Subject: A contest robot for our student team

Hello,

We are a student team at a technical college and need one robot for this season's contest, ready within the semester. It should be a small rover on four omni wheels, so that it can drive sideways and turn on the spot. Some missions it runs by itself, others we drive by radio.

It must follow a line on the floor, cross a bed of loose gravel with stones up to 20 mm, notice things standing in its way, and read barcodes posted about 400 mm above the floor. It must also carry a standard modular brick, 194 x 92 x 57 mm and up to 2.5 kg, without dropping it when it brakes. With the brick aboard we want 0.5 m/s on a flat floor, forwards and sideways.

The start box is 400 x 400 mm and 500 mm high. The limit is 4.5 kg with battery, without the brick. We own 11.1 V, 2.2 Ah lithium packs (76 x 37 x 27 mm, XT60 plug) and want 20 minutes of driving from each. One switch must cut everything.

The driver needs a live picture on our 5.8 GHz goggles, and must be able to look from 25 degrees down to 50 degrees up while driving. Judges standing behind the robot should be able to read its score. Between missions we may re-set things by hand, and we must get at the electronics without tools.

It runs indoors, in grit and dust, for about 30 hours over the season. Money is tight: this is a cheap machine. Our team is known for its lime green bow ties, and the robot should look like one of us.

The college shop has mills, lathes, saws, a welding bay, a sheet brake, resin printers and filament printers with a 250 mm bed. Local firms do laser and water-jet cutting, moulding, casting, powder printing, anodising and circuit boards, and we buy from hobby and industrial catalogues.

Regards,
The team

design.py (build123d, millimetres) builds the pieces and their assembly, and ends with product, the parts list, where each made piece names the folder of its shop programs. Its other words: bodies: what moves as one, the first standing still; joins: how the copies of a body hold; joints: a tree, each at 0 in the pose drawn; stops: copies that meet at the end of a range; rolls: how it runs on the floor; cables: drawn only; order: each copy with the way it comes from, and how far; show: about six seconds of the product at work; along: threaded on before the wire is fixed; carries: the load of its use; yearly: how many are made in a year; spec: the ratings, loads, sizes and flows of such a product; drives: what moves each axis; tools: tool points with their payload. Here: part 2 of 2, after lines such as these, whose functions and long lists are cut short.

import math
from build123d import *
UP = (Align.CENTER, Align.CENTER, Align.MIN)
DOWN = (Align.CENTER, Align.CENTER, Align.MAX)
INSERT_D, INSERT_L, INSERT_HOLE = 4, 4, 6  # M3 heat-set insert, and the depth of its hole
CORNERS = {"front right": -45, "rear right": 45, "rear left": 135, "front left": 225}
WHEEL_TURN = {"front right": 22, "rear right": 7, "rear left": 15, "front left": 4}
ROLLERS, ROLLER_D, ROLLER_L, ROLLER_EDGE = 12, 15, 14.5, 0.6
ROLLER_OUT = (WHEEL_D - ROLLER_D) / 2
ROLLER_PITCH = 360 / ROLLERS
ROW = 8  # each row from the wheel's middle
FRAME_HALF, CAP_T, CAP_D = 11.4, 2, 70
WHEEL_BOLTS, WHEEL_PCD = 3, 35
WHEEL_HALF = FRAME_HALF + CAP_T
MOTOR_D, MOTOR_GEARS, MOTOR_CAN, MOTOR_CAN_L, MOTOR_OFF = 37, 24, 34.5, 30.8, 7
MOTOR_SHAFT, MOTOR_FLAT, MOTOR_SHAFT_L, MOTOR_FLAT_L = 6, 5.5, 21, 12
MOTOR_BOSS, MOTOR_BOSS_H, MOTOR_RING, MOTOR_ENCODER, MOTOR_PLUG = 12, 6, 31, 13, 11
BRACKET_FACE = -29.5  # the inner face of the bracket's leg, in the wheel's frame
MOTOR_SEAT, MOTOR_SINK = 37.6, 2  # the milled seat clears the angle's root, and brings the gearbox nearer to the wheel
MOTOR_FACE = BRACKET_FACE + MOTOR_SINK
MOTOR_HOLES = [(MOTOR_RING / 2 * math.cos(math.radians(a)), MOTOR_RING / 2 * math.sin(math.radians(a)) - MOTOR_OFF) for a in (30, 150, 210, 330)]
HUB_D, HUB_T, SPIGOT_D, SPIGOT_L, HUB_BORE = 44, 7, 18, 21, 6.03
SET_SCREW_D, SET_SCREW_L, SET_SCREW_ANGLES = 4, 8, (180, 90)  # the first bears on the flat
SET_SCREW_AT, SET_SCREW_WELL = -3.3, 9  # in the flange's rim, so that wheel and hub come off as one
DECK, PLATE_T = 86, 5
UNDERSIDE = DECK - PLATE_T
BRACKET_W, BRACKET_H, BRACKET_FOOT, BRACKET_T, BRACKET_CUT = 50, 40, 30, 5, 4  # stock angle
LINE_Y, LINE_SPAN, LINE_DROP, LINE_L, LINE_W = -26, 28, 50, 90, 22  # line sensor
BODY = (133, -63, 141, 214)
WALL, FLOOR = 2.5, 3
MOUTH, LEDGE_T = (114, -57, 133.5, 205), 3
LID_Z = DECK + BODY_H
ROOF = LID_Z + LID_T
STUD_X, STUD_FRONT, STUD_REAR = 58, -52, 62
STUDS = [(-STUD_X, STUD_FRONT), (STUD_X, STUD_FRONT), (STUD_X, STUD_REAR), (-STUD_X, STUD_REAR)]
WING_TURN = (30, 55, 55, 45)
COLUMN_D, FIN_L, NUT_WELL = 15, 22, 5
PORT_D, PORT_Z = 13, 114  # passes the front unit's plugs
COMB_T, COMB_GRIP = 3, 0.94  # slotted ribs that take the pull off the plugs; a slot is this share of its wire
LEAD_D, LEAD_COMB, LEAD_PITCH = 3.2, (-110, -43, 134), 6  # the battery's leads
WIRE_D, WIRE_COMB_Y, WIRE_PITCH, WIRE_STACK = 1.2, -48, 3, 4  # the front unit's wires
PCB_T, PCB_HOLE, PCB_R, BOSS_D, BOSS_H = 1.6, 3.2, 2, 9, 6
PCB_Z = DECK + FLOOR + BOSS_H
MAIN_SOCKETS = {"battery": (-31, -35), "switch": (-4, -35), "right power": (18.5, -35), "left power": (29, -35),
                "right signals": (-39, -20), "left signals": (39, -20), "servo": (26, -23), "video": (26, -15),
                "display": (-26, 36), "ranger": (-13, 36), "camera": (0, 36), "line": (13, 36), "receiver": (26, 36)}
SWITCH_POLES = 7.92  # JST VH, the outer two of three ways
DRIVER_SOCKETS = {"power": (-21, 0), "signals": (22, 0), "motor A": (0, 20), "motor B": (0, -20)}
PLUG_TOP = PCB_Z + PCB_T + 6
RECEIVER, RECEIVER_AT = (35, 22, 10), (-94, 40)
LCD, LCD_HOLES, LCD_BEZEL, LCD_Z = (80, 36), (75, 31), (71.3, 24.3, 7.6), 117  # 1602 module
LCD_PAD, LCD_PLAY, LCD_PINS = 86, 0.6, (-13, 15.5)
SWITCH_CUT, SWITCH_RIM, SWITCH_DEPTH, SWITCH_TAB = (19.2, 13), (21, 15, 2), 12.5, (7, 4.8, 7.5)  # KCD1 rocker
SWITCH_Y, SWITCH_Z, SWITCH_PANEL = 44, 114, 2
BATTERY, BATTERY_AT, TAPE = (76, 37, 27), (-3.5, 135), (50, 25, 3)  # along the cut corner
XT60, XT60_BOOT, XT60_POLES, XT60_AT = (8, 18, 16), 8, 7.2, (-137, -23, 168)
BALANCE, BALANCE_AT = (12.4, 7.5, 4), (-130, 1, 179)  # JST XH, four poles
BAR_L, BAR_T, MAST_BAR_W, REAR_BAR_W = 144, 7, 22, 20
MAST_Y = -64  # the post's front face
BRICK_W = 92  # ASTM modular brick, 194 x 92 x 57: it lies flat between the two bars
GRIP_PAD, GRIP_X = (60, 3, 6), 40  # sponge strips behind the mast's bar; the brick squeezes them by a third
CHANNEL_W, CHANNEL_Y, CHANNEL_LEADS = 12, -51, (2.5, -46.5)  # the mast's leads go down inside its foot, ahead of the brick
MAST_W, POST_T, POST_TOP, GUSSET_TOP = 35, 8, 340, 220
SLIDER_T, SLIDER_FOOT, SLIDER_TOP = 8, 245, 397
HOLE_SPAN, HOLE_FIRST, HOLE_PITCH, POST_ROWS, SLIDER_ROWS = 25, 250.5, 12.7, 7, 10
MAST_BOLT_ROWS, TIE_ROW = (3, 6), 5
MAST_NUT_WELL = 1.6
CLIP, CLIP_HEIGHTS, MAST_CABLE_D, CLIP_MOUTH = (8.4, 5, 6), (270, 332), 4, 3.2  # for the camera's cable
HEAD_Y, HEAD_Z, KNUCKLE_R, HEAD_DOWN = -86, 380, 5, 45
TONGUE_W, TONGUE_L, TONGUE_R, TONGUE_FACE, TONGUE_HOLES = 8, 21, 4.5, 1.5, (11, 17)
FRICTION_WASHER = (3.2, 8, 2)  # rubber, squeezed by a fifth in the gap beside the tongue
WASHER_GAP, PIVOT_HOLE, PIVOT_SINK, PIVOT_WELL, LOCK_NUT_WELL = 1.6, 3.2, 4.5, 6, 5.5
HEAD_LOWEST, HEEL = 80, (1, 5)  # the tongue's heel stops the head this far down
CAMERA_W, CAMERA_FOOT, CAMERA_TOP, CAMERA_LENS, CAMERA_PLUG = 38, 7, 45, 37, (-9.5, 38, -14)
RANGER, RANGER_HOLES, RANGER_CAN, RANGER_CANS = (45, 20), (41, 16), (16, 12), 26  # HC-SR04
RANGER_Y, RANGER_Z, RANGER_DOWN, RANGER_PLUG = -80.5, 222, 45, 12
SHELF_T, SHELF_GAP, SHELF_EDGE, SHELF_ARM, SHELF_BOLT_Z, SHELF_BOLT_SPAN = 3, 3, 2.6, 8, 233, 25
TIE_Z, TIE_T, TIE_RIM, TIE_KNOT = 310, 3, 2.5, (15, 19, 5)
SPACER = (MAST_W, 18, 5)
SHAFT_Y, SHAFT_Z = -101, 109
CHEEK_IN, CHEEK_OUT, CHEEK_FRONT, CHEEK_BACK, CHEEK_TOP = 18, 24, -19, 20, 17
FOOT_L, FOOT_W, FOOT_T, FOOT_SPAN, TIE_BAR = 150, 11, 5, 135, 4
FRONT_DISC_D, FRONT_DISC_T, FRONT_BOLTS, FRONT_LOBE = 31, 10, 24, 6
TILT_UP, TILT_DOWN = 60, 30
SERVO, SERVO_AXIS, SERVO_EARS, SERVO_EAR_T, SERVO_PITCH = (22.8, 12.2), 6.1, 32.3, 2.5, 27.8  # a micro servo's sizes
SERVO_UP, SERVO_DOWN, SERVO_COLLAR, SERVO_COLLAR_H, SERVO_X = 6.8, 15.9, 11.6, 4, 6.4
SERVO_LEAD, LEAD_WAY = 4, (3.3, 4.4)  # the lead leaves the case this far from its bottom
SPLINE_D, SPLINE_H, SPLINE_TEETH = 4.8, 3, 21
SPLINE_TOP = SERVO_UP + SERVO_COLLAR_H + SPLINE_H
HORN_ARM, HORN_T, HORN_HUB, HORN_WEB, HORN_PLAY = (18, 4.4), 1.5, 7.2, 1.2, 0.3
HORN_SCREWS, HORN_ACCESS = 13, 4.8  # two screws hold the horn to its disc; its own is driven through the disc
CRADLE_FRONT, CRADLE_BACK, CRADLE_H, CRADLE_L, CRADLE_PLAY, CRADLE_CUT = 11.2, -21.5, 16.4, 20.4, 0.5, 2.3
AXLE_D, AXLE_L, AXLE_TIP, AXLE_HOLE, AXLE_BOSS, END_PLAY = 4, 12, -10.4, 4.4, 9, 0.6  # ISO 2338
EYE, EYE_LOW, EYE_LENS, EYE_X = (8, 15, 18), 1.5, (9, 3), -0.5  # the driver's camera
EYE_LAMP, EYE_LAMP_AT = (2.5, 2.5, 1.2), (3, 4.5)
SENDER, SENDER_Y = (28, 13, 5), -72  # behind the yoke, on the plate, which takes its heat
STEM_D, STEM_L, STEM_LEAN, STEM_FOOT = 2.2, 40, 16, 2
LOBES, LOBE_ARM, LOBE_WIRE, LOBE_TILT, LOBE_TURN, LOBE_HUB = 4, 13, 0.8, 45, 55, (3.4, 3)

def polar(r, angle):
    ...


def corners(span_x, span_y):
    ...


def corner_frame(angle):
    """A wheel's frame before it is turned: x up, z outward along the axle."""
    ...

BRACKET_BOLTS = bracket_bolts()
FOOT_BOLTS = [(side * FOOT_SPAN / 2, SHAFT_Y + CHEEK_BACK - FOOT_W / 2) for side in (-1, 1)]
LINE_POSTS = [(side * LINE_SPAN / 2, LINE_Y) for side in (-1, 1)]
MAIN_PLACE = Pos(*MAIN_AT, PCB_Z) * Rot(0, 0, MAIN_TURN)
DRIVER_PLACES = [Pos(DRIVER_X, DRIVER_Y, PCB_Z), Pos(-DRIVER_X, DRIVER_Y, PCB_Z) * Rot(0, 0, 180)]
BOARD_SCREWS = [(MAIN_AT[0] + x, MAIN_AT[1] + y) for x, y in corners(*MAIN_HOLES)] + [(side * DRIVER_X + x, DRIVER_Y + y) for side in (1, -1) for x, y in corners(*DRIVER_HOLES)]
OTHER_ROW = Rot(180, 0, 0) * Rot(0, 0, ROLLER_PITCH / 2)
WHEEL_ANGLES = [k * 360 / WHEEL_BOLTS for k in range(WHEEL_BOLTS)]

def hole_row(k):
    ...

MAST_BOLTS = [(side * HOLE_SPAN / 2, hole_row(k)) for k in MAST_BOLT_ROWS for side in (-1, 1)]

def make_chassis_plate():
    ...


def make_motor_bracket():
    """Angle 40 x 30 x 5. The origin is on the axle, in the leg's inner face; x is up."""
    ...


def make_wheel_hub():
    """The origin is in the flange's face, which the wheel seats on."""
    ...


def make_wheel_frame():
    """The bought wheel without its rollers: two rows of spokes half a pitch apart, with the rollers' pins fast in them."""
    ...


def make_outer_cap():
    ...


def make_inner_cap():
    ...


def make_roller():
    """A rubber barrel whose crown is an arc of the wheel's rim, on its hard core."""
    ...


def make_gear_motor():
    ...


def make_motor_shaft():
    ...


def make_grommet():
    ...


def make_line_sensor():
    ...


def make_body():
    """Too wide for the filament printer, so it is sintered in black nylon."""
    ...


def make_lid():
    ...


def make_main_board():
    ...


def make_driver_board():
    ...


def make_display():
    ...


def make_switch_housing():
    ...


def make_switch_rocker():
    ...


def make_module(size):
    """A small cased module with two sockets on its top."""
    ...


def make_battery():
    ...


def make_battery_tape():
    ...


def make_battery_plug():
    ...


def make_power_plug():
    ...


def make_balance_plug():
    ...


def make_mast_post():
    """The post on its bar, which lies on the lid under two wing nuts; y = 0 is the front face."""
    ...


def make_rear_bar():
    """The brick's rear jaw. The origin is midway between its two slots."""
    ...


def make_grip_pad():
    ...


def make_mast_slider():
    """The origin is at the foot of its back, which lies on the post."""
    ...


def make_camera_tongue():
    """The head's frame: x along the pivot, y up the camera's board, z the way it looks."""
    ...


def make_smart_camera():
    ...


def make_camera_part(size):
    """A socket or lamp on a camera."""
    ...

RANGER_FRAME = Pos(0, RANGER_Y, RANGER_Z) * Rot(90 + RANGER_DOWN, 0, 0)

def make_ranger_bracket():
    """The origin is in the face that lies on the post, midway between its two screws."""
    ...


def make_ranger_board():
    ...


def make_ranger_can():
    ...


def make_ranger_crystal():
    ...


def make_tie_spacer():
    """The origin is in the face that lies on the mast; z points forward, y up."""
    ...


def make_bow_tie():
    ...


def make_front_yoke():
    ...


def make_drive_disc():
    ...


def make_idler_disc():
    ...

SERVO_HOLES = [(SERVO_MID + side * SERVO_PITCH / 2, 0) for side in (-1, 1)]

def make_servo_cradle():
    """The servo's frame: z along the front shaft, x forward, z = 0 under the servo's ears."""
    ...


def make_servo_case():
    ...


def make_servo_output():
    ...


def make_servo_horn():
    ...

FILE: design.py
def make_driver_camera():
    """The origin is in the middle of its back; it looks along x."""
    with BuildPart() as camera:
        Box(*EYE, align=(Align.MIN, Align.CENTER, Align.CENTER))
        fillet(camera.edges().filter_by(Axis.X), 1)
        with BuildSketch(Plane.YZ.offset(EYE[0])):
            Circle(EYE_LENS[0] / 2)
        extrude(amount=EYE_LENS[1])
        with BuildSketch(Plane.YZ.offset(EYE[0] + EYE_LENS[1])):
            Circle(EYE_LENS[0] / 2 - 1.5)
        extrude(amount=-0.8, mode=Mode.SUBTRACT)
    return camera.part


STEM_FRAME = Pos(0, STEM_FOOT, SENDER[2]) * Rot(STEM_LEAN, 0, 0)  # in the transmitter's frame


def make_video_transmitter():
    """The cased module, with the stiff coaxial stem of its antenna."""
    with BuildPart() as sender:
        add(make_module(SENDER))
        with Locations(STEM_FRAME):
            Sphere(STEM_D)
            Cylinder(STEM_D / 2, STEM_L, align=UP)
    return sender.part


def make_antenna():
    """Four wire lobes, each a quarter circle on two arms of a quarter wave. The origin is at the stem's end."""
    with BuildLine() as path:
        Line((LOBE_WIRE, 0), (LOBE_ARM, 0))
        CenterArc((0, 0), LOBE_ARM, 0, 90)
        Line((0, LOBE_ARM), (0, LOBE_WIRE))
        fillet([v for v in path.vertices() if max(v.X, v.Y) > LOBE_ARM / 2], 1.5 * LOBE_WIRE)
    with BuildPart() as lobe:
        with BuildSketch(Plane.YZ.offset(LOBE_WIRE)):
            Circle(LOBE_WIRE / 2)
        sweep(path=path.wire())
    with BuildPart() as antenna:
        Cylinder(LOBE_HUB[0] / 2, LOBE_HUB[1], align=UP)
        with Locations((0, 0, LOBE_WIRE)):
            with PolarLocations(0, LOBES, LOBE_TURN):
                add(lobe.part, rotation=(LOBE_TILT, 0, 0))
    return antenna.part


# ---------------------------------------------------------------- standard parts

NUTS = {2: (4, 1.6), 3: (5.5, 2.4), 4: (7, 3.2), 5: (8, 4.7)}  # ISO 4032: across flats, height
BUTTON_HEADS = {3: (5.7, 1.65, 2), 4: (7.6, 2.2, 2.5)}  # ISO 7380: diameter, height, key
PAN_HEADS = {1.7: (3.2, 1.4), 2: (4, 1.6), 3: (5.6, 2.4)}  # ISO 7045: diameter, height
WASHER = (5.3, 10, 1)  # ISO 7089 M5
LOCK_T, LOCK_WASHERS = 0.5, {3: (3.2, 7), 5: (5.3, 10)}  # DIN 137, pressed flat


def shank(d, length, point=0.0):
    with BuildPart() as part:
        with BuildSketch(Plane.XZ):
            Polygon((0, 0), (0, -length), (0.1 * d if point else 0.38 * d, -length), (d / 2, (point or 0.12 * d) - length), (d / 2, 0), align=None)
        revolve(axis=Axis.Z)
    return part.part


def hexagon(flats, z):
    with BuildSketch(Plane.XY.offset(z)) as sketch:
        RegularPolygon(flats / 2, 6, major_radius=False)
    return sketch.sketch


def dome(d, height, rim, crown):
    """A round head: upright to rim, then curved in to a flat of diameter crown."""
    with BuildPart() as head:
        with BuildSketch(Plane.XZ):
            with BuildLine():
                Polyline((crown / 2, height), (0, height), (0, 0), (d / 2, 0), (d / 2, rim))
                SagittaArc((d / 2, rim), (crown / 2, height), -0.06 * d)
            make_face()
        revolve(axis=Axis.Z)
    return head.part


def make_button_screw(d, length):
    across, height, key = BUTTON_HEADS[d]
    with BuildPart() as screw:
        add([shank(d, length), dome(across, height, 0.15 * height, 0.45 * across)])
        extrude(hexagon(key, height), -0.6 * height, mode=Mode.SUBTRACT)
    return screw.part


def make_pan_screw(d, length, point=0.0):
    across, height = PAN_HEADS[d]
    with BuildPart() as screw:
        add([shank(d, length, point), dome(across, height, 0.45 * height, 0.6 * across)])
        with Locations((0, 0, height)):
            Box(0.5 * across, 0.2 * d, height / 2, align=DOWN, mode=Mode.SUBTRACT)
            Box(0.2 * d, 0.5 * across, height / 2, align=DOWN, mode=Mode.SUBTRACT)
    return screw.part


def make_cap_screw(length):
    with BuildPart() as screw:
        Cylinder(5.5 / 2, 3, align=UP)
        chamfer(screw.edges().group_by(Axis.Z)[-1], 0.25)
        add(shank(3, length))
        extrude(hexagon(2.5, 3), -1.6, mode=Mode.SUBTRACT)
    return screw.part


def make_set_screw():
    with BuildPart() as screw:
        add(shank(SET_SCREW_D, SET_SCREW_L))
        extrude(hexagon(2, 0), -3, mode=Mode.SUBTRACT)
    return screw.part


def hex_block(flats, height):
    with BuildPart() as block:
        Cylinder(0.59 * flats, height, align=UP)
        chamfer(block.edges().filter_by(GeomType.CIRCLE), 0.08 * flats)
        extrude(hexagon(flats, 0), height, mode=Mode.INTERSECT)
    return block.part


def make_hex_bolt(d, length):
    with BuildPart() as bolt:
        add([shank(d, length), hex_block(NUTS[d][0], 0.7 * d)])
    return bolt.part


def make_nut(d):
    with BuildPart() as nut:
        add(hex_block(*NUTS[d]))
        Hole(d / 2)
    return nut.part


def make_lock_nut(d):
    """ISO 10511"""
    with BuildPart() as nut:
        add(hex_block(*NUTS[d]))
        Cylinder(0.45 * NUTS[d][0], d + 1, align=UP)
        Hole(d / 2)
    return nut.part


def make_wing_nut():
    with BuildPart() as nut:
        with BuildSketch(Plane.XZ) as wings:
            Polygon((2.75, 0.6), (6.6, 1), (11, 6.6), (11, 11), (7.5, 11), (3.75, 3.6), (2.75, 3.6), align=None)
            fillet([v for v in wings.vertices() if v.Y > 4], 1.3)
            mirror(about=Plane.YZ)
        extrude(amount=2.1 / 2, both=True)
        Cone(9 / 2, 7.5 / 2, 3.8, align=UP)
        Hole(5 / 2)
    return nut.part


def make_ring(bore, outside, height):
    """A washer or an insert."""
    with BuildPart() as ring:
        Cylinder(outside / 2, abs(height), align=UP if height > 0 else DOWN)
        Hole(bore / 2)
    return ring.part


def make_dowel(d, length):
    with BuildPart() as pin:
        Cylinder(d / 2, length, align=UP)
        chamfer(pin.edges().filter_by(GeomType.CIRCLE), d / 10)
    return pin.part


def make_standoff():
    with BuildPart() as standoff:
        add(hex_block(NUTS[3][0], LINE_DROP), rotation=(0, 0, 30))
        with Locations((0, 0, 0), (0, 0, LINE_DROP - 8)):
            Cylinder(3 / 2, 8, align=UP, mode=Mode.SUBTRACT)
    return standoff.part


# ---------------------------------------------------------------- places

OVER = Rot(180, 0, 0)
TO_FRONT, TO_REAR, TO_RIGHT, TO_LEFT = Rot(90, 0, 0), Rot(-90, 0, 0), Rot(0, 90, 0), Rot(0, -90, 0)  # where a piece's z points
AXLES = [corner_frame(angle) for angle in CORNERS.values()]
MOTORS = [axle * Pos(0, 0, MOTOR_FACE) * Rot(0, 0, 90) for axle in AXLES]
WHEELS = [axle * Rot(0, 0, turn) for axle, turn in zip(AXLES, WHEEL_TURN.values())]
ROWS = [wheel * side for wheel in WHEELS for side in (Location(), OTHER_ROW)]
ROLLER_PLACES = [row * Rot(0, 0, k * ROLLER_PITCH) * Pos(ROLLER_OUT, 0, ROW) * Rot(90, 0, 0) for row in ROWS for k in range(ROLLERS)]
SET_SCREW_TIPS = (MOTOR_FLAT - MOTOR_SHAFT / 2, MOTOR_SHAFT / 2)
FRONT = Pos(0, SHAFT_Y, SHAFT_Z)
SERVO_FRAME = Location(Plane((SERVO_X, SHAFT_Y, SHAFT_Z), x_dir=(0, -1, 0), z_dir=(1, 0, 0)))
EYE_FRAME = SERVO_FRAME * Pos(CRADLE_FRONT, EYE_LOW, EYE_X - SERVO_X)
SENDER_FRAME = Pos(0, SENDER_Y, DECK)
RIGHT_SEAT = FRONT * Location(Plane((CHEEK_OUT, 0, 0), x_dir=(0, 1, 0), z_dir=(-1, 0, 0)))
LEFT_SEAT = FRONT * Location(Plane((-CHEEK_OUT, 0, 0), x_dir=(0, 1, 0), z_dir=(1, 0, 0)))
DISC_BOLTS = [seat * Pos(x, y) for seat in (RIGHT_SEAT, LEFT_SEAT) for x, y in corners(FRONT_BOLTS, FRONT_BOLTS)]
PIVOT = Pos(0, HEAD_Y, HEAD_Z)
HEAD = PIVOT * Rot(90 + HEAD_DOWN, 0, 0)
DISPLAY = Location(Plane((0, MOUTH[2], LCD_Z), x_dir=(-1, 0, 0), z_dir=(0, 1, 0)))
SWITCH = Location(Plane((-BODY[0], SWITCH_Y, SWITCH_Z), x_dir=(0, 0, 1), z_dir=(-1, 0, 0)))
BATTERY_FRAME = Rot(0, 0, 45) * Pos(*BATTERY_AT, ROOF)
BALANCE_FRAME = Pos(BALANCE_AT) * Rot(0, 25, -25)
TIE_BOLTS = [(side * HOLE_SPAN / 2, hole_row(TIE_ROW)) for side in (-1, 1)]
SHELF_BOLTS = [(side * SHELF_BOLT_SPAN / 2, SHELF_BOLT_Z) for side in (-1, 1)]
MAST_FACE, MAST_BACK = MAST_Y - SLIDER_T, MAST_Y + POST_T
MOTOR_WEB = BRACKET_T - MOTOR_SINK

if __name__ == "__main__":
    bracket, motor, shaft, hub = make_motor_bracket(), make_gear_motor(), make_motor_shaft(), make_wheel_hub()
    frame, roller, outer_cap, inner_cap = make_wheel_frame(), make_roller(), make_outer_cap(), make_inner_cap()
    driver, standoff, can, grip_pad = make_driver_board(), make_standoff(), make_ranger_can(), make_grip_pad()
    nut, lock_nut = {d: make_nut(d) for d in (2, 5)}, {d: make_lock_nut(d) for d in (3, 4)}
    washer, lock_washer = make_ring(*WASHER), {d: make_ring(*sizes, LOCK_T) for d, sizes in LOCK_WASHERS.items()}
    insert, stud, wing_nut, set_screw = make_ring(3, INSERT_D, -INSERT_L), make_hex_bolt(5, 100), make_wing_nut(), make_set_screw()
    button = {size: make_button_screw(*size) for size in ((3, 6), (3, 35), (4, 16))}
    pan = {size: make_pan_screw(*size) for size in ((2, 4), (2, 12), (2, 16), (3, 6), (3, 10), (3, 12), (3, 20))}
    tapping, servo_screw, yoke_bolt = make_pan_screw(1.7, 6.5, 1.4), make_pan_screw(1.7, 8, 1.4), make_hex_bolt(4, 16)
    assembly = Compound(children=[
        Pos(0, 0, UNDERSIDE) * make_chassis_plate(),  # Chassis plate-1
        Pos(0, 0, UNDERSIDE) * make_grommet(),  # Grommet-1
        *[axle * Pos(0, 0, BRACKET_FACE) * bracket for axle in AXLES],  # Motor bracket
        *[Pos(x, y, UNDERSIDE - BRACKET_T) * OVER * button[4, 16] for x, y in BRACKET_BOLTS],  # Plate bolt
        *[Pos(x, y, DECK) * lock_nut[4] for x, y in BRACKET_BOLTS],  # Lock nut M4
        *[place * motor for place in MOTORS],  # Gear motor
        *[wheel * Pos(0, 0, MOTOR_FACE) * Rot(0, 0, 90) * shaft for wheel in WHEELS],  # Motor shaft
        *[place * Pos(x, y, MOTOR_WEB) * lock_washer[3] for place in MOTORS for x, y in MOTOR_HOLES],  # Lock washer M3
        *[place * Pos(x, y, MOTOR_WEB + LOCK_T) * button[3, 6] for place in MOTORS for x, y in MOTOR_HOLES],  # Motor screw
        *[wheel * Pos(0, 0, -WHEEL_HALF) * hub for wheel in WHEELS],  # Wheel hub
        *[wheel * Rot(0, 0, angle) * Pos(tip + SET_SCREW_L, 0, SET_SCREW_AT - WHEEL_HALF) * TO_RIGHT * set_screw for wheel in WHEELS for angle, tip in zip(SET_SCREW_ANGLES, SET_SCREW_TIPS)],  # Set screw
        *[wheel * frame for wheel in WHEELS],  # Wheel frame
        *[wheel * Pos(0, 0, FRAME_HALF) * outer_cap for wheel in WHEELS],  # Outer cap
        *[wheel * OVER * Pos(0, 0, FRAME_HALF) * inner_cap for wheel in WHEELS],  # Inner cap
        *[wheel * Pos(*polar(WHEEL_PCD / 2, angle), WHEEL_HALF) * lock_washer[3] for wheel in WHEELS for angle in WHEEL_ANGLES],  # Lock washer M3
        *[wheel * Pos(*polar(WHEEL_PCD / 2, angle), WHEEL_HALF + LOCK_T) * button[3, 35] for wheel in WHEELS for angle in WHEEL_ANGLES],  # Wheel screw
        *[place * roller for place in ROLLER_PLACES],  # Roller
        *[Pos(x, y, UNDERSIDE - LINE_DROP) * standoff for x, y in LINE_POSTS],  # Standoff
        *[Pos(x, y, DECK) * pan[3, 10] for x, y in LINE_POSTS],  # Standoff screw
        Pos(0, LINE_Y, UNDERSIDE - LINE_DROP) * make_line_sensor(),  # Line sensor-1
        Pos(0, 0, DECK) * make_body(),  # Body-1
        *[Pos(x, y, UNDERSIDE) * OVER * stud for x, y in STUDS],  # Stud
        *[Pos(x, y, LID_Z - NUT_WELL) * nut[5] for x, y in STUDS],  # Nut M5
        *[Pos(x, y, PCB_Z) * insert for x, y in BOARD_SCREWS],  # Insert
        MAIN_PLACE * make_main_board(),  # Main board-1
        *[place * driver for place in DRIVER_PLACES],  # Driver board
        *[Pos(x, y, PCB_Z + PCB_T) * pan[3, 6] for x, y in BOARD_SCREWS],  # Board screw
        *[Pos(x, y, UNDERSIDE - LINE_DROP - PCB_T) * OVER * pan[3, 6] for x, y in LINE_POSTS],  # Board screw
        DISPLAY * make_display(),  # Display-1
        *[DISPLAY * Pos(x, y, BODY[2] - MOUTH[2]) * pan[2, 12] for x, y in corners(*LCD_HOLES)],  # Display screw
        *[DISPLAY * Pos(x, y, -PCB_T) * OVER * nut[2] for x, y in corners(*LCD_HOLES)],  # Nut M2
        SWITCH * make_switch_housing(),  # Main switch-1
        SWITCH * Pos(0, 0, SWITCH_RIM[2] / 2) * Rot(0, -10, 0) * make_switch_rocker(),  # Switch rocker-1
        Pos(*RECEIVER_AT, DECK + FLOOR) * make_module(RECEIVER),  # Radio receiver-1
        SENDER_FRAME * make_video_transmitter(),  # Video transmitter-1
        SENDER_FRAME * STEM_FRAME * Pos(0, 0, STEM_L) * make_antenna(),  # Antenna-1
        Pos(0, 0, LID_Z) * make_lid(),  # Lid-1
        Pos(0, MAST_Y, ROOF) * make_mast_post(),  # Mast post-1
        *[Pos(side * GRIP_X, MAST_Y + MAST_BAR_W, ROOF + BAR_T / 2) * grip_pad for side in (-1, 1)],  # Grip pad
        Pos(0, STUD_REAR, ROOF) * make_rear_bar(),  # Rear bar-1
        *[Pos(x, y, ROOF + BAR_T) * washer for x, y in STUDS],  # Washer M5
        *[Pos(x, y, ROOF + BAR_T + WASHER[2]) * lock_washer[5] for x, y in STUDS],  # Lock washer M5
        *[Pos(x, y, ROOF + BAR_T + WASHER[2] + LOCK_T) * Rot(0, 0, turn) * wing_nut for (x, y), turn in zip(STUDS, WING_TURN)],  # Wing nut
        BATTERY_FRAME * make_battery_tape(),  # Battery tape-1
        BATTERY_FRAME * Pos(0, 0, TAPE[2]) * make_battery(),  # Battery-1
        Pos(XT60_AT) * make_battery_plug(),  # Battery plug-1
        Pos(XT60_AT) * make_power_plug(),  # Power plug-1
        BALANCE_FRAME * make_balance_plug(),  # Balance plug-1
        Pos(0, MAST_Y, SLIDER_FOOT) * make_mast_slider(),  # Mast slider-1
        *[Pos(x, MAST_FACE, z) * TO_FRONT * pan[3, 20] for x, z in MAST_BOLTS],  # Mast screw
        *[Pos(x, MAST_BACK - MAST_NUT_WELL, z) * TO_REAR * Rot(0, 0, 30) * lock_nut[3] for x, z in MAST_BOLTS],  # Lock nut M3
        Pos(0, MAST_FACE, TIE_Z) * TO_FRONT * make_tie_spacer(),  # Tie spacer-1
        Pos(0, MAST_FACE - SPACER[2], TIE_Z) * TO_FRONT * make_bow_tie(),  # Bow tie-1
        *[Pos(x, MAST_FACE, z) * TO_REAR * insert for x, z in TIE_BOLTS],  # Insert
        *[Pos(x, MAST_BACK, z) * TO_REAR * pan[3, 20] for x, z in TIE_BOLTS],  # Mast screw
        Pos(0, MAST_Y, SHELF_BOLT_Z) * make_ranger_bracket(),  # Ranger bracket-1
        *[Pos(x, MAST_Y, z) * TO_REAR * insert for x, z in SHELF_BOLTS],  # Insert
        *[Pos(x, MAST_BACK, z) * TO_REAR * pan[3, 12] for x, z in SHELF_BOLTS],  # Ranger screw
        RANGER_FRAME * make_ranger_board(),  # Ranger board-1
        *[RANGER_FRAME * Pos(side * RANGER_CANS / 2, 0) * can for side in (-1, 1)],  # Ranger can
        RANGER_FRAME * Pos(0, 7.5) * make_ranger_crystal(),  # Ranger crystal-1
        *[RANGER_FRAME * Pos(x, y) * tapping for x, y in corners(*RANGER_HOLES)],  # Tapping screw
        HEAD * make_camera_tongue(),  # Camera tongue-1
        HEAD * make_smart_camera(),  # Smart camera-1
        HEAD * Pos(12, CAMERA_TOP - 4, TONGUE_FACE) * OVER * make_camera_part((7.5, 6, 7)),  # Camera socket-1
        HEAD * Pos(-16, CAMERA_TOP - 7, TONGUE_FACE) * OVER * make_camera_part((4, 8, 7)),  # Camera button-1
        HEAD * Pos(6, 22, TONGUE_FACE + PCB_T) * make_camera_part((4, 4, 2)),  # Camera lamp-1
        *[HEAD * Pos(0, y, TONGUE_FACE + PCB_T) * tapping for y in TONGUE_HOLES],  # Tapping screw
        PIVOT * Pos((TONGUE_W + WASHER_GAP - FRICTION_WASHER[2]) / 2, 0, 0) * TO_RIGHT * make_ring(*FRICTION_WASHER),  # Friction washer-1
        PIVOT * Pos(MAST_W / 2 - PIVOT_SINK, 0, 0) * TO_RIGHT * make_cap_screw(30),  # Pivot screw-1
        PIVOT * Pos(LOCK_NUT_WELL - MAST_W / 2, 0, 0) * TO_LEFT * Rot(0, 0, 90) * lock_nut[3],  # Lock nut M3-5
        FRONT * make_front_yoke(),  # Front yoke-1
        *[Pos(x, y, UNDERSIDE) * OVER * yoke_bolt for x, y in FOOT_BOLTS],  # Yoke bolt
        *[Pos(x, y, DECK + FOOT_T) * lock_nut[4] for x, y in FOOT_BOLTS],  # Lock nut M4
        RIGHT_SEAT * make_drive_disc(),  # Drive disc-1
        LEFT_SEAT * make_idler_disc(),  # Idler disc-1
        *[place * Pos(0, 0, -FRONT_DISC_T) * OVER * pan[2, 16] for place in DISC_BOLTS],  # Disc screw
        *[place * Pos(0, 0, CHEEK_OUT - CHEEK_IN - NUTS[2][1]) * nut[2] for place in DISC_BOLTS],  # Nut M2
        FRONT * Pos(AXLE_TIP, 0, 0) * TO_LEFT * make_dowel(AXLE_D, AXLE_L),  # Front axle-1
        SERVO_FRAME * make_servo_cradle(),  # Servo cradle-1
        SERVO_FRAME * make_servo_case(),  # Servo-1
        SERVO_FRAME * make_servo_output(),  # Servo output-1
        SERVO_FRAME * make_servo_horn(),  # Servo horn-1
        SERVO_FRAME * Pos(0, 0, SPLINE_TOP + HORN_WEB) * pan[2, 4],  # Horn screw-1
        *[SERVO_FRAME * Pos(side * HORN_SCREWS / 2, 0, SPLINE_TOP + HORN_WEB - HORN_T) * OVER * tapping for side in (-1, 1)],  # Tapping screw
        *[SERVO_FRAME * Pos(x, y, SERVO_EAR_T) * servo_screw for x, y in SERVO_HOLES],  # Servo screw
        EYE_FRAME * make_driver_camera(),  # Driver camera-1
        EYE_FRAME * Pos(*EYE_LAMP_AT, EYE[2] / 2) * make_camera_part(EYE_LAMP),  # Driver lamp-1
    ])


# ---------------------------------------------------------------- the product

def copies(name, first, last=None):
    """Copies 1 to first of a piece, or first to last."""
    first, last = (1, first) if last is None else (first, last)
    return [f"{name}-{k}" for k in range(first, last + 1)]


def share(name, each, k):
    """The copies that fall to wheel k, counted from 0."""
    return copies(name, each * k + 1, each * (k + 1))


def spot(frame, *point):
    return [round(v, 3) for v in (frame * Pos(*point)).position]


def way(frame, *direction):
    return [round(v, 6) for v in (frame * Pos(*direction)).position - frame.position]


def put(names, direction=None, travel=40):
    names = [names] if isinstance(names, str) else names
    return {"put": names, "from": list(direction), "travel": travel} if direction else {"put": names}


def group(name, *steps):
    return {"group": name, "steps": list(steps)}


def female(d, pitch, start, end):
    return {"male": False, "d": d, "pitch": pitch, "from": list(start), "to": list(end)}


def printed(folder, finish="black plastic"):
    return {"folder": folder, "material": "PETG", "finish": finish}


def unit(name, material, finish, grams, **more):
    return {"bought": name, "material": material, "finish": finish, "grams": grams, **more}


ABOVE, BELOW, AHEAD, BEHIND, RIGHT, LEFT = (0, 0, 1), (0, 0, -1), (0, -1, 0), (0, 1, 0), (1, 0, 0), (-1, 0, 0)
WHEEL_NAMES = [f"{name} wheel" for name in CORNERS]
ROLLER_COUNT = len(ROLLER_PLACES)
GEAR_MOTOR = "gear motor 37 mm, 12 V, 100 rpm, 0.35 N m, encoder"
OMNI_WHEEL = "double omni wheel 100 mm, 24 rubber rollers on hard cores and steel pins, bore 18, three holes on 35"
DRIVER_CAMERA = "FPV nano camera module, 5 V 0.6 W"
TRANSMITTER = "video transmitter module 5.8 GHz with cloverleaf antenna, 5 V 1.5 W"
MICRO_SERVO = "hobby servo, micro size, metal gears, 5 V, 0.8 A, 0.18 N m"
SMART_CAMERA = "smart camera module for lines and barcodes, 5 V 0.7 W, I2C"
RANGER_MODULE = "ultrasonic ranger module HC-SR04, 5 V 15 mA"
DISPLAY_MODULE = "character display module 1602 with I2C board, 5 V 30 mA"
ROCKER = "rocker switch KCD1, 1-pole, 10 A"

pieces = {
    "Chassis plate": {"folder": "chassis_plate", "material": "aluminium 5052-H32", "finish": "aluminium"},
    "Motor bracket": {"folder": "motor_bracket", "material": "aluminium 6061-T6", "finish": "black anodised"},
    "Wheel hub": {"folder": "wheel_hub", "material": "aluminium 6061-T6", "finish": "aluminium",
                  "threads": [female(3, 0.5, (*polar(WHEEL_PCD / 2, a), 0), (*polar(WHEEL_PCD / 2, a), -HUB_T)) for a in WHEEL_ANGLES]
                  + [female(SET_SCREW_D, 0.7, (*polar(HUB_D / 2 - SET_SCREW_WELL, a), SET_SCREW_AT), (*polar(HUB_BORE / 2, a), SET_SCREW_AT)) for a in SET_SCREW_ANGLES]},
    "Outer cap": printed("outer_cap"),
    "Inner cap": printed("inner_cap"),
    "Body": {"folder": "body", "material": "PA12", "finish": "black plastic"},
    "Lid": printed("lid"),
    "Mast post": printed("mast_post"),
    "Mast slider": printed("mast_slider"),
    "Rear bar": printed("rear_bar"),
    "Camera tongue": printed("camera_tongue"),
    "Ranger bracket": printed("ranger_bracket"),
    "Tie spacer": printed("tie_spacer"),
    "Bow tie": printed("bow_tie", "#a4e010 plastic"),
    "Front yoke": printed("front_yoke"),
    "Drive disc": printed("drive_disc"),
    "Idler disc": printed("idler_disc"),
    "Servo cradle": printed("servo_cradle"),
    "Main board": {"folder": "main_board", "material": "FR4", "finish": "black"},
    "Driver board": {"folder": "driver_board", "material": "FR4", "finish": "black"},
    "Wheel frame": unit(OMNI_WHEEL, "pa6, glass-filled", "#6b6c6a plastic", 110),
    "Roller": unit(OMNI_WHEEL, "rubber", "#7f8075 rubber", 2.8),
    "Gear motor": unit(GEAR_MOTOR, "steel", "zinc steel", 170, threads=[female(3, 0.5, (x, y, 0), (x, y, -3)) for x, y in MOTOR_HOLES]),
    "Motor shaft": unit(GEAR_MOTOR, "steel", "steel", 7),
    "Servo": unit(MICRO_SERVO, "pa6, glass-filled", "black plastic", 12.7),
    "Servo output": unit(MICRO_SERVO, "brass", "brass", 0.7, threads=[female(2, 0.4, (0, 0, SPLINE_TOP), (0, 0, SPLINE_TOP - SPLINE_H - 1))]),
    "Servo horn": unit("servo horn, 21 teeth, double arm cut to 18 long", "pom", "black plastic", 0.3),
    "Driver camera": unit(DRIVER_CAMERA, "abs", "#4a4b4c plastic", 3),
    "Driver lamp": unit(DRIVER_CAMERA, "epoxy", "#e8402c plastic", 0.01),
    "Video transmitter": unit(TRANSMITTER, "aluminium", "black anodised", 6),
    "Antenna": unit(TRANSMITTER, "brass", "brass", 1),
    "Radio receiver": unit("radio control receiver 2.4 GHz, serial output, 5 V 50 mA", "abs", "black plastic", 10),
    "Smart camera": unit(SMART_CAMERA, "epoxy board with parts", "#2b2b28 plastic", 10),
    "Camera socket": unit(SMART_CAMERA, "pa66", "white plastic", 0.3),
    "Camera button": unit(SMART_CAMERA, "pa66", "white plastic", 0.2),
    "Camera lamp": unit(SMART_CAMERA, "epoxy", "#cfe6ff plastic", 0.1),
    "Ranger board": unit(RANGER_MODULE, "epoxy board with parts", "#23272e plastic", 4),
    "Ranger can": unit(RANGER_MODULE, "aluminium", "aluminium", 2),
    "Ranger crystal": unit(RANGER_MODULE, "steel", "nickel", 0.5),
    "Line sensor": unit("line sensor module, 8 long-range reflex sensors for 5 to 40 mm, I2C, 5 V 0.1 A", "epoxy board with parts", "red plastic", 9),
    "Display": unit(DISPLAY_MODULE, "epoxy board, glass and light guide", "dark blue plastic", 38),
    "Main switch": unit(ROCKER, "pa66", "black plastic", 3),
    "Switch rocker": unit(ROCKER, "pa66", "black plastic", 1),
    "Battery": unit("lithium polymer battery pack 3S, 11.1 V, 2.2 Ah, 30C, with balance lead", "lithium polymer cells in foil", "#77787a plastic", 165),
    "Battery tape": unit("self-adhesive hook-and-loop tape 25 x 50", "pa66", "black fabric", 2),
    "Battery plug": unit("XT60 plug, female, 30 A", "pa66", "#e0a820 plastic", 4),
    "Power plug": unit("XT60 plug, male, with boot, 30 A", "pa66", "dark grey plastic", 4),
    "Balance plug": unit("JST XH plug, 4 poles", "pa66", "white plastic", 0.5),
    "Grommet": unit("rubber sleeve grommet, 25 mm hole, bore 19, 5 mm panel", "rubber", "black rubber", 3.7, flexible=True),
    "Grip pad": unit("self-adhesive sponge rubber strip 6 x 3, cut 60 long", "foam", "black foam", 0.2),
    "Friction washer": unit("flat rubber washer 3.2 x 8 x 2, NBR 70", "rubber", "black rubber", 0.1),
    "Standoff": unit("hexagon standoff M3 x 50, female-female, 5.5 across flats, brass", "brass", "brass", 10.4,
                     threads=[female(3, 0.5, (0, 0, 0), (0, 0, 8)), female(3, 0.5, (0, 0, LINE_DROP), (0, 0, LINE_DROP - 8))]),
    "Wing nut": unit("wing nut, American form, M5, span 22, steel", "mild steel", "zinc steel", 2.5, threads=[female(5, 0.8, (0, 0, 0), (0, 0, 3.8))]),
    "Front axle": {"bought": "ISO2338 4x12"},
    "Stud": {"bought": "ISO4017 M5x100"},
    "Plate bolt": {"bought": "ISO7380 M4x16", "finish": "zinc steel"},
    "Yoke bolt": {"bought": "ISO4017 M4x16"},  # a spanner holds it from the side, over the motor
    "Motor screw": {"bought": "ISO7380 M3x6", "finish": "zinc steel"},
    "Wheel screw": {"bought": "ISO7380 M3x35", "finish": "zinc steel"},
    "Set screw": {"bought": "ISO4026 M4x8"},
    "Board screw": {"bought": "ISO7045 M3x6"},
    "Standoff screw": {"bought": "ISO7045 M3x10"},
    "Ranger screw": {"bought": "ISO7045 M3x12"},
    "Mast screw": {"bought": "ISO7045 M3x20"},
    "Horn screw": {"bought": "ISO7045 M2x4"},
    "Display screw": {"bought": "ISO7045 M2x12"},
    "Disc screw": {"bought": "ISO7045 M2x16"},
    "Pivot screw": {"bought": "ISO4762 M3x30", "finish": "blackened steel"},
    "Tapping screw": {"bought": "TAPPING 1.7x6.5"},
    "Servo screw": {"bought": "TAPPING 1.7x8"},
    "Insert": {"bought": "INSERT M3x4"},
    **{f"Lock nut M{d}": {"bought": f"ISO10511 M{d}"} for d in (3, 4)},
    **{f"Lock washer M{d}": {"bought": f"DIN137 M{d}", "finish": "zinc steel"} for d in LOCK_WASHERS},
    **{f"Nut M{d}": {"bought": f"ISO4032 M{d}"} for d in (2, 5)},
    "Washer M5": {"bought": "ISO7089 M5"},
}

WHEEL_PIECES = {"Motor shaft": 1, "Wheel hub": 1, "Set screw": 2, "Wheel frame": 1, "Outer cap": 1, "Inner cap": 1, "Wheel screw": WHEEL_BOLTS}
MOTOR_SCREWS = len(MOTORS) * len(MOTOR_HOLES)
WHEEL_WASHERS = [copies("Lock washer M3", MOTOR_SCREWS + WHEEL_BOLTS * k + 1, MOTOR_SCREWS + WHEEL_BOLTS * (k + 1)) for k in range(len(WHEELS))]
SMART_CAMERA_PIECES = ["Smart camera-1", "Camera socket-1", "Camera button-1", "Camera lamp-1"]
bodies = {
    "chassis": ["Chassis plate-1"],
    **{name: [copy for piece, each in WHEEL_PIECES.items() for copy in share(piece, each, k)] + WHEEL_WASHERS[k] for k, name in enumerate(WHEEL_NAMES)},
    "cradle": ["Servo cradle-1", "Servo-1", "Driver camera-1", "Driver lamp-1", *copies("Servo screw", 2)],
    "head": ["Camera tongue-1", *SMART_CAMERA_PIECES, *copies("Tapping screw", 5, 6)],
    "rocker": ["Switch rocker-1"],
    **{f"roller {k}": [f"Roller-{k}"] for k in range(1, ROLLER_COUNT + 1)},
}

joints = [
    *[{"name": name, "type": "hinge", "on": "chassis", "moves": name, "at": spot(axle, 0, 0, MOTOR_FACE), "axis": way(axle, 0, 0, 1)} for name, axle in zip(WHEEL_NAMES, AXLES)],
    {"name": "front shaft", "type": "hinge", "on": "chassis", "moves": "cradle", "at": [0, SHAFT_Y, SHAFT_Z], "axis": RIGHT, "range": [-TILT_UP, TILT_DOWN]},
    {"name": "head tilt", "type": "hinge", "on": "chassis", "moves": "head", "at": [0, HEAD_Y, HEAD_Z], "axis": RIGHT, "range": [-HEAD_DOWN, HEAD_LOWEST - HEAD_DOWN], "holds_by": ["Friction washer-1", "Camera tongue-1"]},
    {"name": "main switch", "type": "hinge", "on": "chassis", "moves": "rocker", "at": spot(SWITCH, 0, 0, SWITCH_RIM[2] / 2), "axis": way(SWITCH, 0, 1, 0), "range": [0, 20], "holds_by": ["Main switch-1", "Switch rocker-1"]},
    *[{"name": f"roller {k + 1}", "type": "hinge", "on": WHEEL_NAMES[k // (2 * ROLLERS)], "moves": f"roller {k + 1}", "at": spot(place, 0, 0, 0), "axis": way(place, 0, 0, 1)} for k, place in enumerate(ROLLER_PLACES)],
]

# The set screws, the M2 nuts and the screws in inserts and standoffs get a plastic-safe thread lock, which no join lists
joins = [
    # the knurled inserts are melted in with a hot tip, not pressed cold
    *[[name, "Body-1", "press"] for name in copies("Insert", 12)],
    *[[name, "Tie spacer-1", "press"] for name in copies("Insert", 13, 14)],
    *[[name, "Ranger bracket-1", "press"] for name in copies("Insert", 15, 16)],
    ["Grommet-1", "Chassis plate-1", "snap"],
    ["Main switch-1", "Body-1", "snap"],
    # these two sit on double-sided tape, and peel off again
    ["Radio receiver-1", "Body-1", "glue"],
    ["Driver camera-1", "Servo cradle-1", "glue"],
    ["Video transmitter-1", "Chassis plate-1", "glue"],  # by heat-conducting tape
    *[[name, "Mast post-1", "glue"] for name in copies("Grip pad", 2)],
    # the tape's two halves stick to lid and battery, and part from each other for charging
    ["Battery tape-1", "Lid-1", "glue"],
    ["Battery-1", "Battery tape-1", "glue"],
    ["Power plug-1", "Battery plug-1", "press"],  # their sprung contacts hold them, and a hand pulls them apart
    ["Bow tie-1", "Tie spacer-1", "glue"],
    ["Front axle-1", "Idler disc-1", "glue"],
]


def drive_steps(k):
    out = way(AXLES[k], 0, 0, 1)
    return [
        {"put": [f"Gear motor-{k + 1}", f"Motor shaft-{k + 1}"], "path": [way(AXLES[k], 0, 0, -MOTOR_SHAFT_L - 2), [0, 0, -50]]},
        put(share("Lock washer M3", len(MOTOR_HOLES), k), out, 25),
        put(share("Motor screw", len(MOTOR_HOLES), k), out, 25),
        group(f"wheel {k + 1}", put(f"Wheel hub-{k + 1}"), put(f"Inner cap-{k + 1}", out, 30),
              put([f"Wheel frame-{k + 1}", *share("Roller", 2 * ROLLERS, k)], out, 30),
              put(f"Outer cap-{k + 1}", out, 20), put(WHEEL_WASHERS[k], out, 10), put(share("Wheel screw", WHEEL_BOLTS, k), out, 40)),
        put(f"@wheel {k + 1}", out, 25),
        *[put(name, way(WHEELS[k], *polar(1, angle), 0), 22) for name, angle in zip(share("Set screw", 2, k), SET_SCREW_ANGLES)],
    ]


LOOK = way(HEAD, 0, 0, 1)
order = [
    put("Chassis plate-1"),
    put("Grommet-1", ABOVE, 15),
    put(copies("Motor bracket", 4), BELOW),
    put(copies("Plate bolt", 12), BELOW, 50),
    put(copies("Lock nut M4", 12), ABOVE, 15),
    put(copies("Standoff", 2), BELOW, 20),
    put(copies("Standoff screw", 2), ABOVE, 20),
    group("cradle", put("Servo cradle-1"), put(["Servo-1", "Servo output-1"], ABOVE, 25), put(copies("Servo screw", 2), RIGHT, 20), put(["Driver camera-1", "Driver lamp-1"], AHEAD, 15)),
    group("idler", put("Idler disc-1"), put("Front axle-1", RIGHT, 15)),
    group("drive disc", put("Drive disc-1"), put("Servo horn-1", LEFT, 10), put(copies("Tapping screw", 7, 8), LEFT, 15)),
    group("front unit", put("Front yoke-1"), put(copies("Nut M2", 5, 8), LEFT, 8), put(copies("Nut M2", 9, 12), RIGHT, 8),
          {"put": ["@cradle"], "path": [[-2.8, 0, 0], [0, -50, 0]]},
          put("@idler", LEFT, 20), put("@drive disc", RIGHT, 20), put("Horn screw-1", RIGHT, 20),
          put(copies("Disc screw", 4), RIGHT, 25), put(copies("Disc screw", 5, 8), LEFT, 25)),
    put("@front unit", ABOVE, 30),
    put(copies("Yoke bolt", 2), BELOW, 50),
    put(copies("Lock nut M4", 13, 14), ABOVE, 15),
    put(["Video transmitter-1", "Antenna-1"], ABOVE, 50),
    group("body", put("Body-1"), put(copies("Insert", 12), ABOVE, 70), put(copies("Nut M5", 4), ABOVE, 15),
          {"put": ["Display-1"], "path": [[0, -15, 0], [0, 0, 70]]},
          put(copies("Display screw", 4), BEHIND, 20),
          {"put": copies("Nut M2", 4), "path": [[0, -15, 0], [0, 0, 70]]},
          put(["Main switch-1", "Switch rocker-1"], LEFT, 30),
          put("Radio receiver-1", ABOVE, 70),
          put(["Main board-1", *copies("Driver board", 2)], ABOVE, 70), put(copies("Board screw", 12), ABOVE, 70)),
    put("@body", ABOVE, 50),
    put(copies("Stud", 4), BELOW, 150),
    *[step for k in range(len(AXLES)) for step in drive_steps(k)],
    put("Line sensor-1", BELOW, 30),
    put(copies("Board screw", 13, 14), BELOW, 30),
    put("Lid-1", ABOVE, 40),
    group("ranger", put("Ranger bracket-1"), put(copies("Insert", 15, 16), BEHIND, 10),
          put(["Ranger board-1", *copies("Ranger can", 2), "Ranger crystal-1"], LOOK, 20), put(copies("Tapping screw", 4), LOOK, 25)),
    group("tie", put("Tie spacer-1"), put(copies("Insert", 13, 14), BEHIND, 10), put("Bow tie-1", AHEAD, 10)),
    group("head", put("Camera tongue-1"), put(SMART_CAMERA_PIECES, LOOK, 25), put(copies("Tapping screw", 5, 6), LOOK, 25)),
    group("slider", put("Mast slider-1"), put("Lock nut M3-5", LEFT, 10), put("@head", way(HEAD, 0, 1, 0), 25), put("Friction washer-1", ABOVE, 25), put("Pivot screw-1", RIGHT, 35)),
    group("mast", put("Mast post-1"), put(copies("Grip pad", 2), BEHIND, 10), put("@ranger", AHEAD, 30), put(copies("Ranger screw", 2), BEHIND, 25),
          put("@slider", AHEAD, 40), put(copies("Lock nut M3", 4), BEHIND, 15), put(copies("Mast screw", 4), AHEAD, 30),
          put("@tie", AHEAD, 30), put(copies("Mast screw", 5, 6), BEHIND, 30)),
    put("@mast", ABOVE, 40),  # its two leads are plugged in through the lid's opening
    put("Rear bar-1", ABOVE, 40),
    put(copies("Washer M5", 4), ABOVE, 30),
    put(copies("Lock washer M5", 4), ABOVE, 30),
    put(copies("Wing nut", 4), ABOVE, 30),
    put("Battery tape-1", ABOVE, 30),
    put("Battery-1", ABOVE, 30),
    put(["Battery plug-1", "Balance plug-1"], LEFT, 30),  # they come on the battery's own leads
    put("Power plug-1", AHEAD, 15),
]


def lead(d, colour, *points):
    """A cable through points (x, y, z) or (x, y, z, direction) on the chassis, or (body, point, direction)."""
    through = [list(p) if isinstance(p[0], str) else ["chassis", list(p[:3]), *map(list, p[3:])] for p in points]
    return {"d": d, "finish": f"{colour} plastic", "through": through}


def main_socket(name, aside=0, behind=0):
    x, y = MAIN_SOCKETS[name]
    return tuple(spot(MAIN_PLACE, x - aside, y - behind, PLUG_TOP - PCB_Z))


def driver_socket(side, name, aside=0):
    x, y = DRIVER_SOCKETS[name]
    return tuple(spot(DRIVER_PLACES[side], x, y + aside, PLUG_TOP - PCB_Z))


def arch(start, end, top):
    """Up out of one plug, across at height top, and down into another."""
    run = Vector(end[0] - start[0], end[1] - start[1], 0)
    along = run.normalized()
    bends = [min(top - p[2], run.length / 2) for p in (start, end)]
    crowns = [Vector(start[0], start[1], top) + along * bends[0], Vector(end[0], end[1], top) - along * bends[1]]
    crowns = crowns if (crowns[1] - crowns[0]).length > 5 else [(crowns[0] + crowns[1]) / 2]
    return [(*start, ABOVE), *[(*p, tuple(along)) for p in crowns], (*end, BELOW)]


def motor_lead(k, side, socket):
    angle = list(CORNERS.values())[k]
    plug = spot(MOTORS[k], 0, -MOTOR_OFF - MOTOR_PLUG, -MOTOR_GEARS - MOTOR_CAN_L - 9.5)
    inward = (*polar(-1, angle), 0)
    return lead(3.5, "black", (*plug, inward), (*polar(19, angle), plug[2], inward), (*polar(5.5, angle), UNDERSIDE + 1, ABOVE),
                *arch((*polar(5.5, angle), PLUG_TOP), driver_socket(side, socket), LOW_RUN))


def battery_leads(colour, pole):
    """From the pack to its plug, and from the mating plug through the notch to the main board; pole 1 is plus."""
    x, y, z = XT60_AT[0], XT60_AT[1], XT60_AT[2] + pole * XT60_POLES / 2
    reach = 12 + 2 * pole
    slot = (LEAD_COMB[0], LEAD_COMB[1] - pole * LEAD_PITCH / 2, LEAD_COMB[2])
    return [lead(LEAD_D, colour, (*spot(BATTERY_FRAME, -BATTERY[0] / 2, -12, TAPE[2] + 17 + 3 * pole), way(BATTERY_FRAME, -1, 0, 0)), (-126, 26, z + 3), (x, y + XT60[1], z, AHEAD)),
            lead(LEAD_D, colour, (x, y - XT60_BOOT, z, AHEAD), (x + 3, y - XT60_BOOT - reach, z - reach, (0.4, 0, -0.9)),
                 (slot[0] - COMB_T, *slot[1:], RIGHT), (slot[0] + COMB_T, *slot[1:], RIGHT),
                 (-80, -24 - 3 * pole, HIGH_RUN, (0.6, 0.8, 0)), (16, 88 - 3 * pole, HIGH_RUN - 2, (0.7, 0.7, 0)), (*main_socket("battery", behind=-2.5 * pole), BELOW))]


def front_wire(colour, outside, slot, end):
    """From the front unit through the front wall and the comb to a plug on the main board."""
    x, z = slot[0] * WIRE_PITCH, PORT_Z + slot[1] * WIRE_STACK / 2
    return lead(WIRE_D, colour, *outside, (x, BODY[1] - 1, z, BEHIND), (x, WIRE_COMB_Y + COMB_T, z, BEHIND),
                (end[0] - 10, 10, z + 5, BEHIND), (end[0], end[1] - 12, z + 5, BEHIND), (*end, BELOW))


def mast_run(side, socket):
    """Down the channel in the mast's foot, and under the lid to a socket below its opening."""
    x, y, end = side * CHANNEL_LEADS[0], CHANNEL_LEADS[1], main_socket(socket)
    return [(x, y, ROOF + 26, BELOW), (x, y, LID_Z + 2, BELOW), (x, y + 16, HIGH_RUN + 3, BEHIND), (end[0], end[1] - 22, HIGH_RUN, BEHIND), (*end, BELOW)]


LOW_RUN, HIGH_RUN = 122, 132
CLIP_Y = MAST_BACK + MAST_CABLE_D / 2 + 0.3
EYE_TOP = SHAFT_Z - EYE_LOW + EYE[1] / 2
EYE_Y = SHAFT_Y - CRADLE_FRONT - 3
CHEEK_WAY = CHEEK_IN - 2.5  # the cradle's leads loop back between servo and cheek, where nothing swings
SENDER_IN, SENDER_POWER = [spot(SENDER_FRAME, side * (SENDER[0] / 2 - 5), 0, SENDER[2] + 2) for side in (1, -1)]

# Supply rails
#   11.1 V, 10 A: battery, XT60 plug, XT30 inlet and blade fuse F1 on the main board, rocker switch, cut-off MOSFET Q3. The switch cuts every drive and all else.
#     The inlet is the robot's only XT30, so the battery's lead fits nowhere behind the fuse.
#     The switch's plug has its poles twice as far apart as a driver board's feed, so it can't bridge one.
#     Against deep discharge, monitor U5 opens Q3 under 9.6 V, and closes it over 10.7 V. The battery is charged off the robot.
#     From the main board one red and black pair goes to each driver board, 4 A.
#   5 V logic, 2 A: converter U1. Controller, smart camera (0.15 A), ranger, line sensor (0.1 A), display, receiver; a lead each.
#   5 V servo, 2 A: converter U2. Front servo (0.8 A stalled) by three wires; video transmitter (0.3 A) by two wires;
# driver's camera (0.12 A) from the transmitter.
#     In the servo's and the transmitter's plug, way 1 is ground (brown) and way 2 is 5 V (red); the servo's way 3 is its signal (orange).
#   3.3 V, 0.1 A: regulator U4. Gyro, and the encoders through the signal leads.
# Motors, 0.7 A at their rated torque and 2.1 A stalled on a full battery: each on an H-bridge of 5 A MOSFETs, which breaks before it makes and brakes by shorting.
#   A resettable fuse in its line holds 0.75 A and opens from 1.5 A, on a jammed wheel or a chafed lead. One six-core lead carries motor and encoder.
#   Right driver board: A rear right, B front right. Left driver board: A front left, B rear left.
# At the boards each lead ends in a keyed plug, and is drawn only as far as its socket
cables = [
    *battery_leads("red", 1),
    *battery_leads("black", -1),
    lead(2.5, "black", (*spot(BATTERY_FRAME, -BATTERY[0] / 2, -16, TAPE[2] + 17), way(BATTERY_FRAME, -1, 0, 0)), (-123, 24, 175), (*spot(BALANCE_FRAME, 0, BALANCE[1] / 2, 0), way(BALANCE_FRAME, 0, -1, 0))),
    *[lead(2.5, "red", (*spot(SWITCH, tab, 0, -SWITCH_DEPTH - SWITCH_TAB[2]), RIGHT), (-92, 62, SWITCH_Z + 2 + tab / 2, (0.5, 0.85, 0)), (-55, 102, SWITCH_Z + 3 + tab / 2, (0.8, 0.6, 0)),
           (-14, 114, SWITCH_Z + 3 + tab / 2, RIGHT), (*main_socket("switch", aside), BELOW)) for tab, aside in ((0, -SWITCH_POLES / 2), (SWITCH_TAB[0], SWITCH_POLES / 2))],
    *[lead(2, colour, *arch(main_socket(f"{name} power", aside), driver_socket(side, "power", -aside), top))
      for side, name, top in ((0, "right", LOW_RUN - 4), (1, "left", LOW_RUN + 4)) for colour, aside in (("red", 2), ("black", -2))],
    *[lead(4, "grey", (*main_socket(f"{name} signals"), ABOVE), (out * 62, 88, LOW_RUN + 5, (out, 0, 0)), (out * 92, 56, LOW_RUN + 5, (out * 0.3, -0.95, 0)),
           (out * 102, 18, LOW_RUN + 4, AHEAD), (*driver_socket(side, "signals"), BELOW)) for side, name, out in ((0, "right", 1), (1, "left", -1))],
    motor_lead(0, 0, "motor B"), motor_lead(1, 0, "motor A"), motor_lead(2, 1, "motor B"), motor_lead(3, 1, "motor A"),
    lead(3, "grey", (0, LINE_Y + 6, UNDERSIDE - LINE_DROP + 6, ABOVE), (0, 0, UNDERSIDE - 8, ABOVE), *arch((0, 0, PLUG_TOP), main_socket("line"), LOW_RUN - 2)),
    lead(3, "grey", (*spot(DISPLAY, LCD_PINS[0] - 17, LCD_PINS[1] - 9.7, -10.5), AHEAD), (38, 100, LOW_RUN + 2, AHEAD), (28, 54, LOW_RUN + 1, AHEAD), (*main_socket("display"), BELOW)),
    lead(2.5, "grey", *arch((RECEIVER_AT[0] + RECEIVER[0] / 2 - 5, RECEIVER_AT[1], DECK + FLOOR + RECEIVER[2] + 2), main_socket("receiver"), LOW_RUN - 8)),
    lead(MAST_CABLE_D, "black", ("head", spot(HEAD, *CAMERA_PLUG), way(HEAD, 0, 0, -1)), (-9, -87, 420.5, BEHIND), (-6, -67, 409), (-2, -54, 386),
         (0, CLIP_Y, CLIP_HEIGHTS[1] + CLIP[2], BELOW), (0, CLIP_Y, CLIP_HEIGHTS[0] - CLIP[2], BELOW), (-2, -49, 215), *mast_run(-1, "camera")),
    lead(MAST_CABLE_D, "black", (*spot(RANGER_FRAME, 0, RANGER[1] / 2 + RANGER_PLUG, -PCB_T - 1.25), way(RANGER_FRAME, 0, 1, 0)), (2, -101, 255, ABOVE), (12, -88, 271), (26, -73, 269), (39, -57, 256),
         (45, -47, 236), (34, -46, 212), (15, -46, 198, (-0.85, 0, -0.5)), *mast_run(1, "ranger")),
    *[front_wire(colour, [("cradle", spot(SERVO_FRAME, SERVO_AXIS + 1, -SERVO[1] / 2, SERVO_LEAD - SERVO_DOWN + 1.3 * k), ABOVE), ("cradle", [2, -106, 122 - 1.3 * k], RIGHT),
                          ("cradle", [CHEEK_WAY, -98, 122 - 1.3 * k], BEHIND), (CHEEK_WAY, -75, 118 - 1.3 * k, (-0.2, 0.95, -0.2))], (k, -1), main_socket("servo", 2 * k))
      for k, colour in ((1, "#30201a"), (0, "#c8281e"), (-1, "#d0501c"))],
    *[front_wire(colour, [(SENDER_POWER[0], SENDER_Y + k, SENDER_POWER[2], ABOVE), (SENDER_POWER[0], SENDER_Y + k, PORT_Z - 6, ABOVE)], ((k - 1) / 2, 1), main_socket("video", k))
      for k, colour in ((1, "#30201a"), (-1, "#c8281e"))],
    lead(1.8, "black", ("cradle", [3, EYE_Y, EYE_TOP], ABOVE), ("cradle", [9, -113, 122.5], (0.85, 0.5, 0)), ("cradle", [CHEEK_WAY + 0.5, -102, 125.5], BEHIND),
         (CHEEK_WAY + 0.5, -76, 110, (0, 0.5, -0.85)), (*SENDER_IN, BELOW)),
]

product = {
    "name": "Omni-wheel competition rover",
    "yearly": 1,
    "pieces": pieces,
    "bodies": bodies,
    "joins": joins,
    "joints": joints,
    "drives": [
        *[{"joint": name, "by": [f"Gear motor-{k + 1}", f"Motor shaft-{k + 1}"], "rated": 0.35, "peak": 1.1, "speed": 550, "brake": False} for k, name in enumerate(WHEEL_NAMES)],  # at 11.1 V
        {"joint": "front shaft", "by": ["Servo output-1", "Servo-1"], "rated": 0.06, "peak": 0.18, "speed": 600, "brake": False},  # the output stands, and the case turns
    ],
    "tools": [{"on": "Lid-1", "at": [0, STUD_REAR - (REAR_BAR_W + BRICK_W) / 2, ROOF], "payload_kg": 2.5}],  # a brick laid flat, gripped between the rear bar and the pads
    "carries": [{"on": ["Lid-1"], "newtons": 25}],
    "stops": [{"joint": "head tilt", "at": HEAD_LOWEST - HEAD_DOWN, "between": ["Camera tongue-1", "Mast slider-1"]}],
    # it also runs sideways and turns on the spot, with its rollers taking what a wheel doesn't drive
    "rolls": {"along": AHEAD, "wheels": [[name, *share("Roller", 2 * ROLLERS, k)] for k, name in enumerate(WHEEL_NAMES)]},
    "cables": cables,
    "order": order,
    "show": [
        {"move": {"head tilt": -35}, "seconds": 0.7},
        {"move": {"head tilt": 10}, "seconds": 0.7},
        {"move": {"roll": 400, "front shaft": -45}, "seconds": 1.8},
        {"move": {"front shaft": TILT_DOWN}, "seconds": 1},
        {"move": {"roll": 0, "front shaft": 0}, "seconds": 1.8},
    ],
    "spec": {"grams": 4000, "volts": 11.1},
}
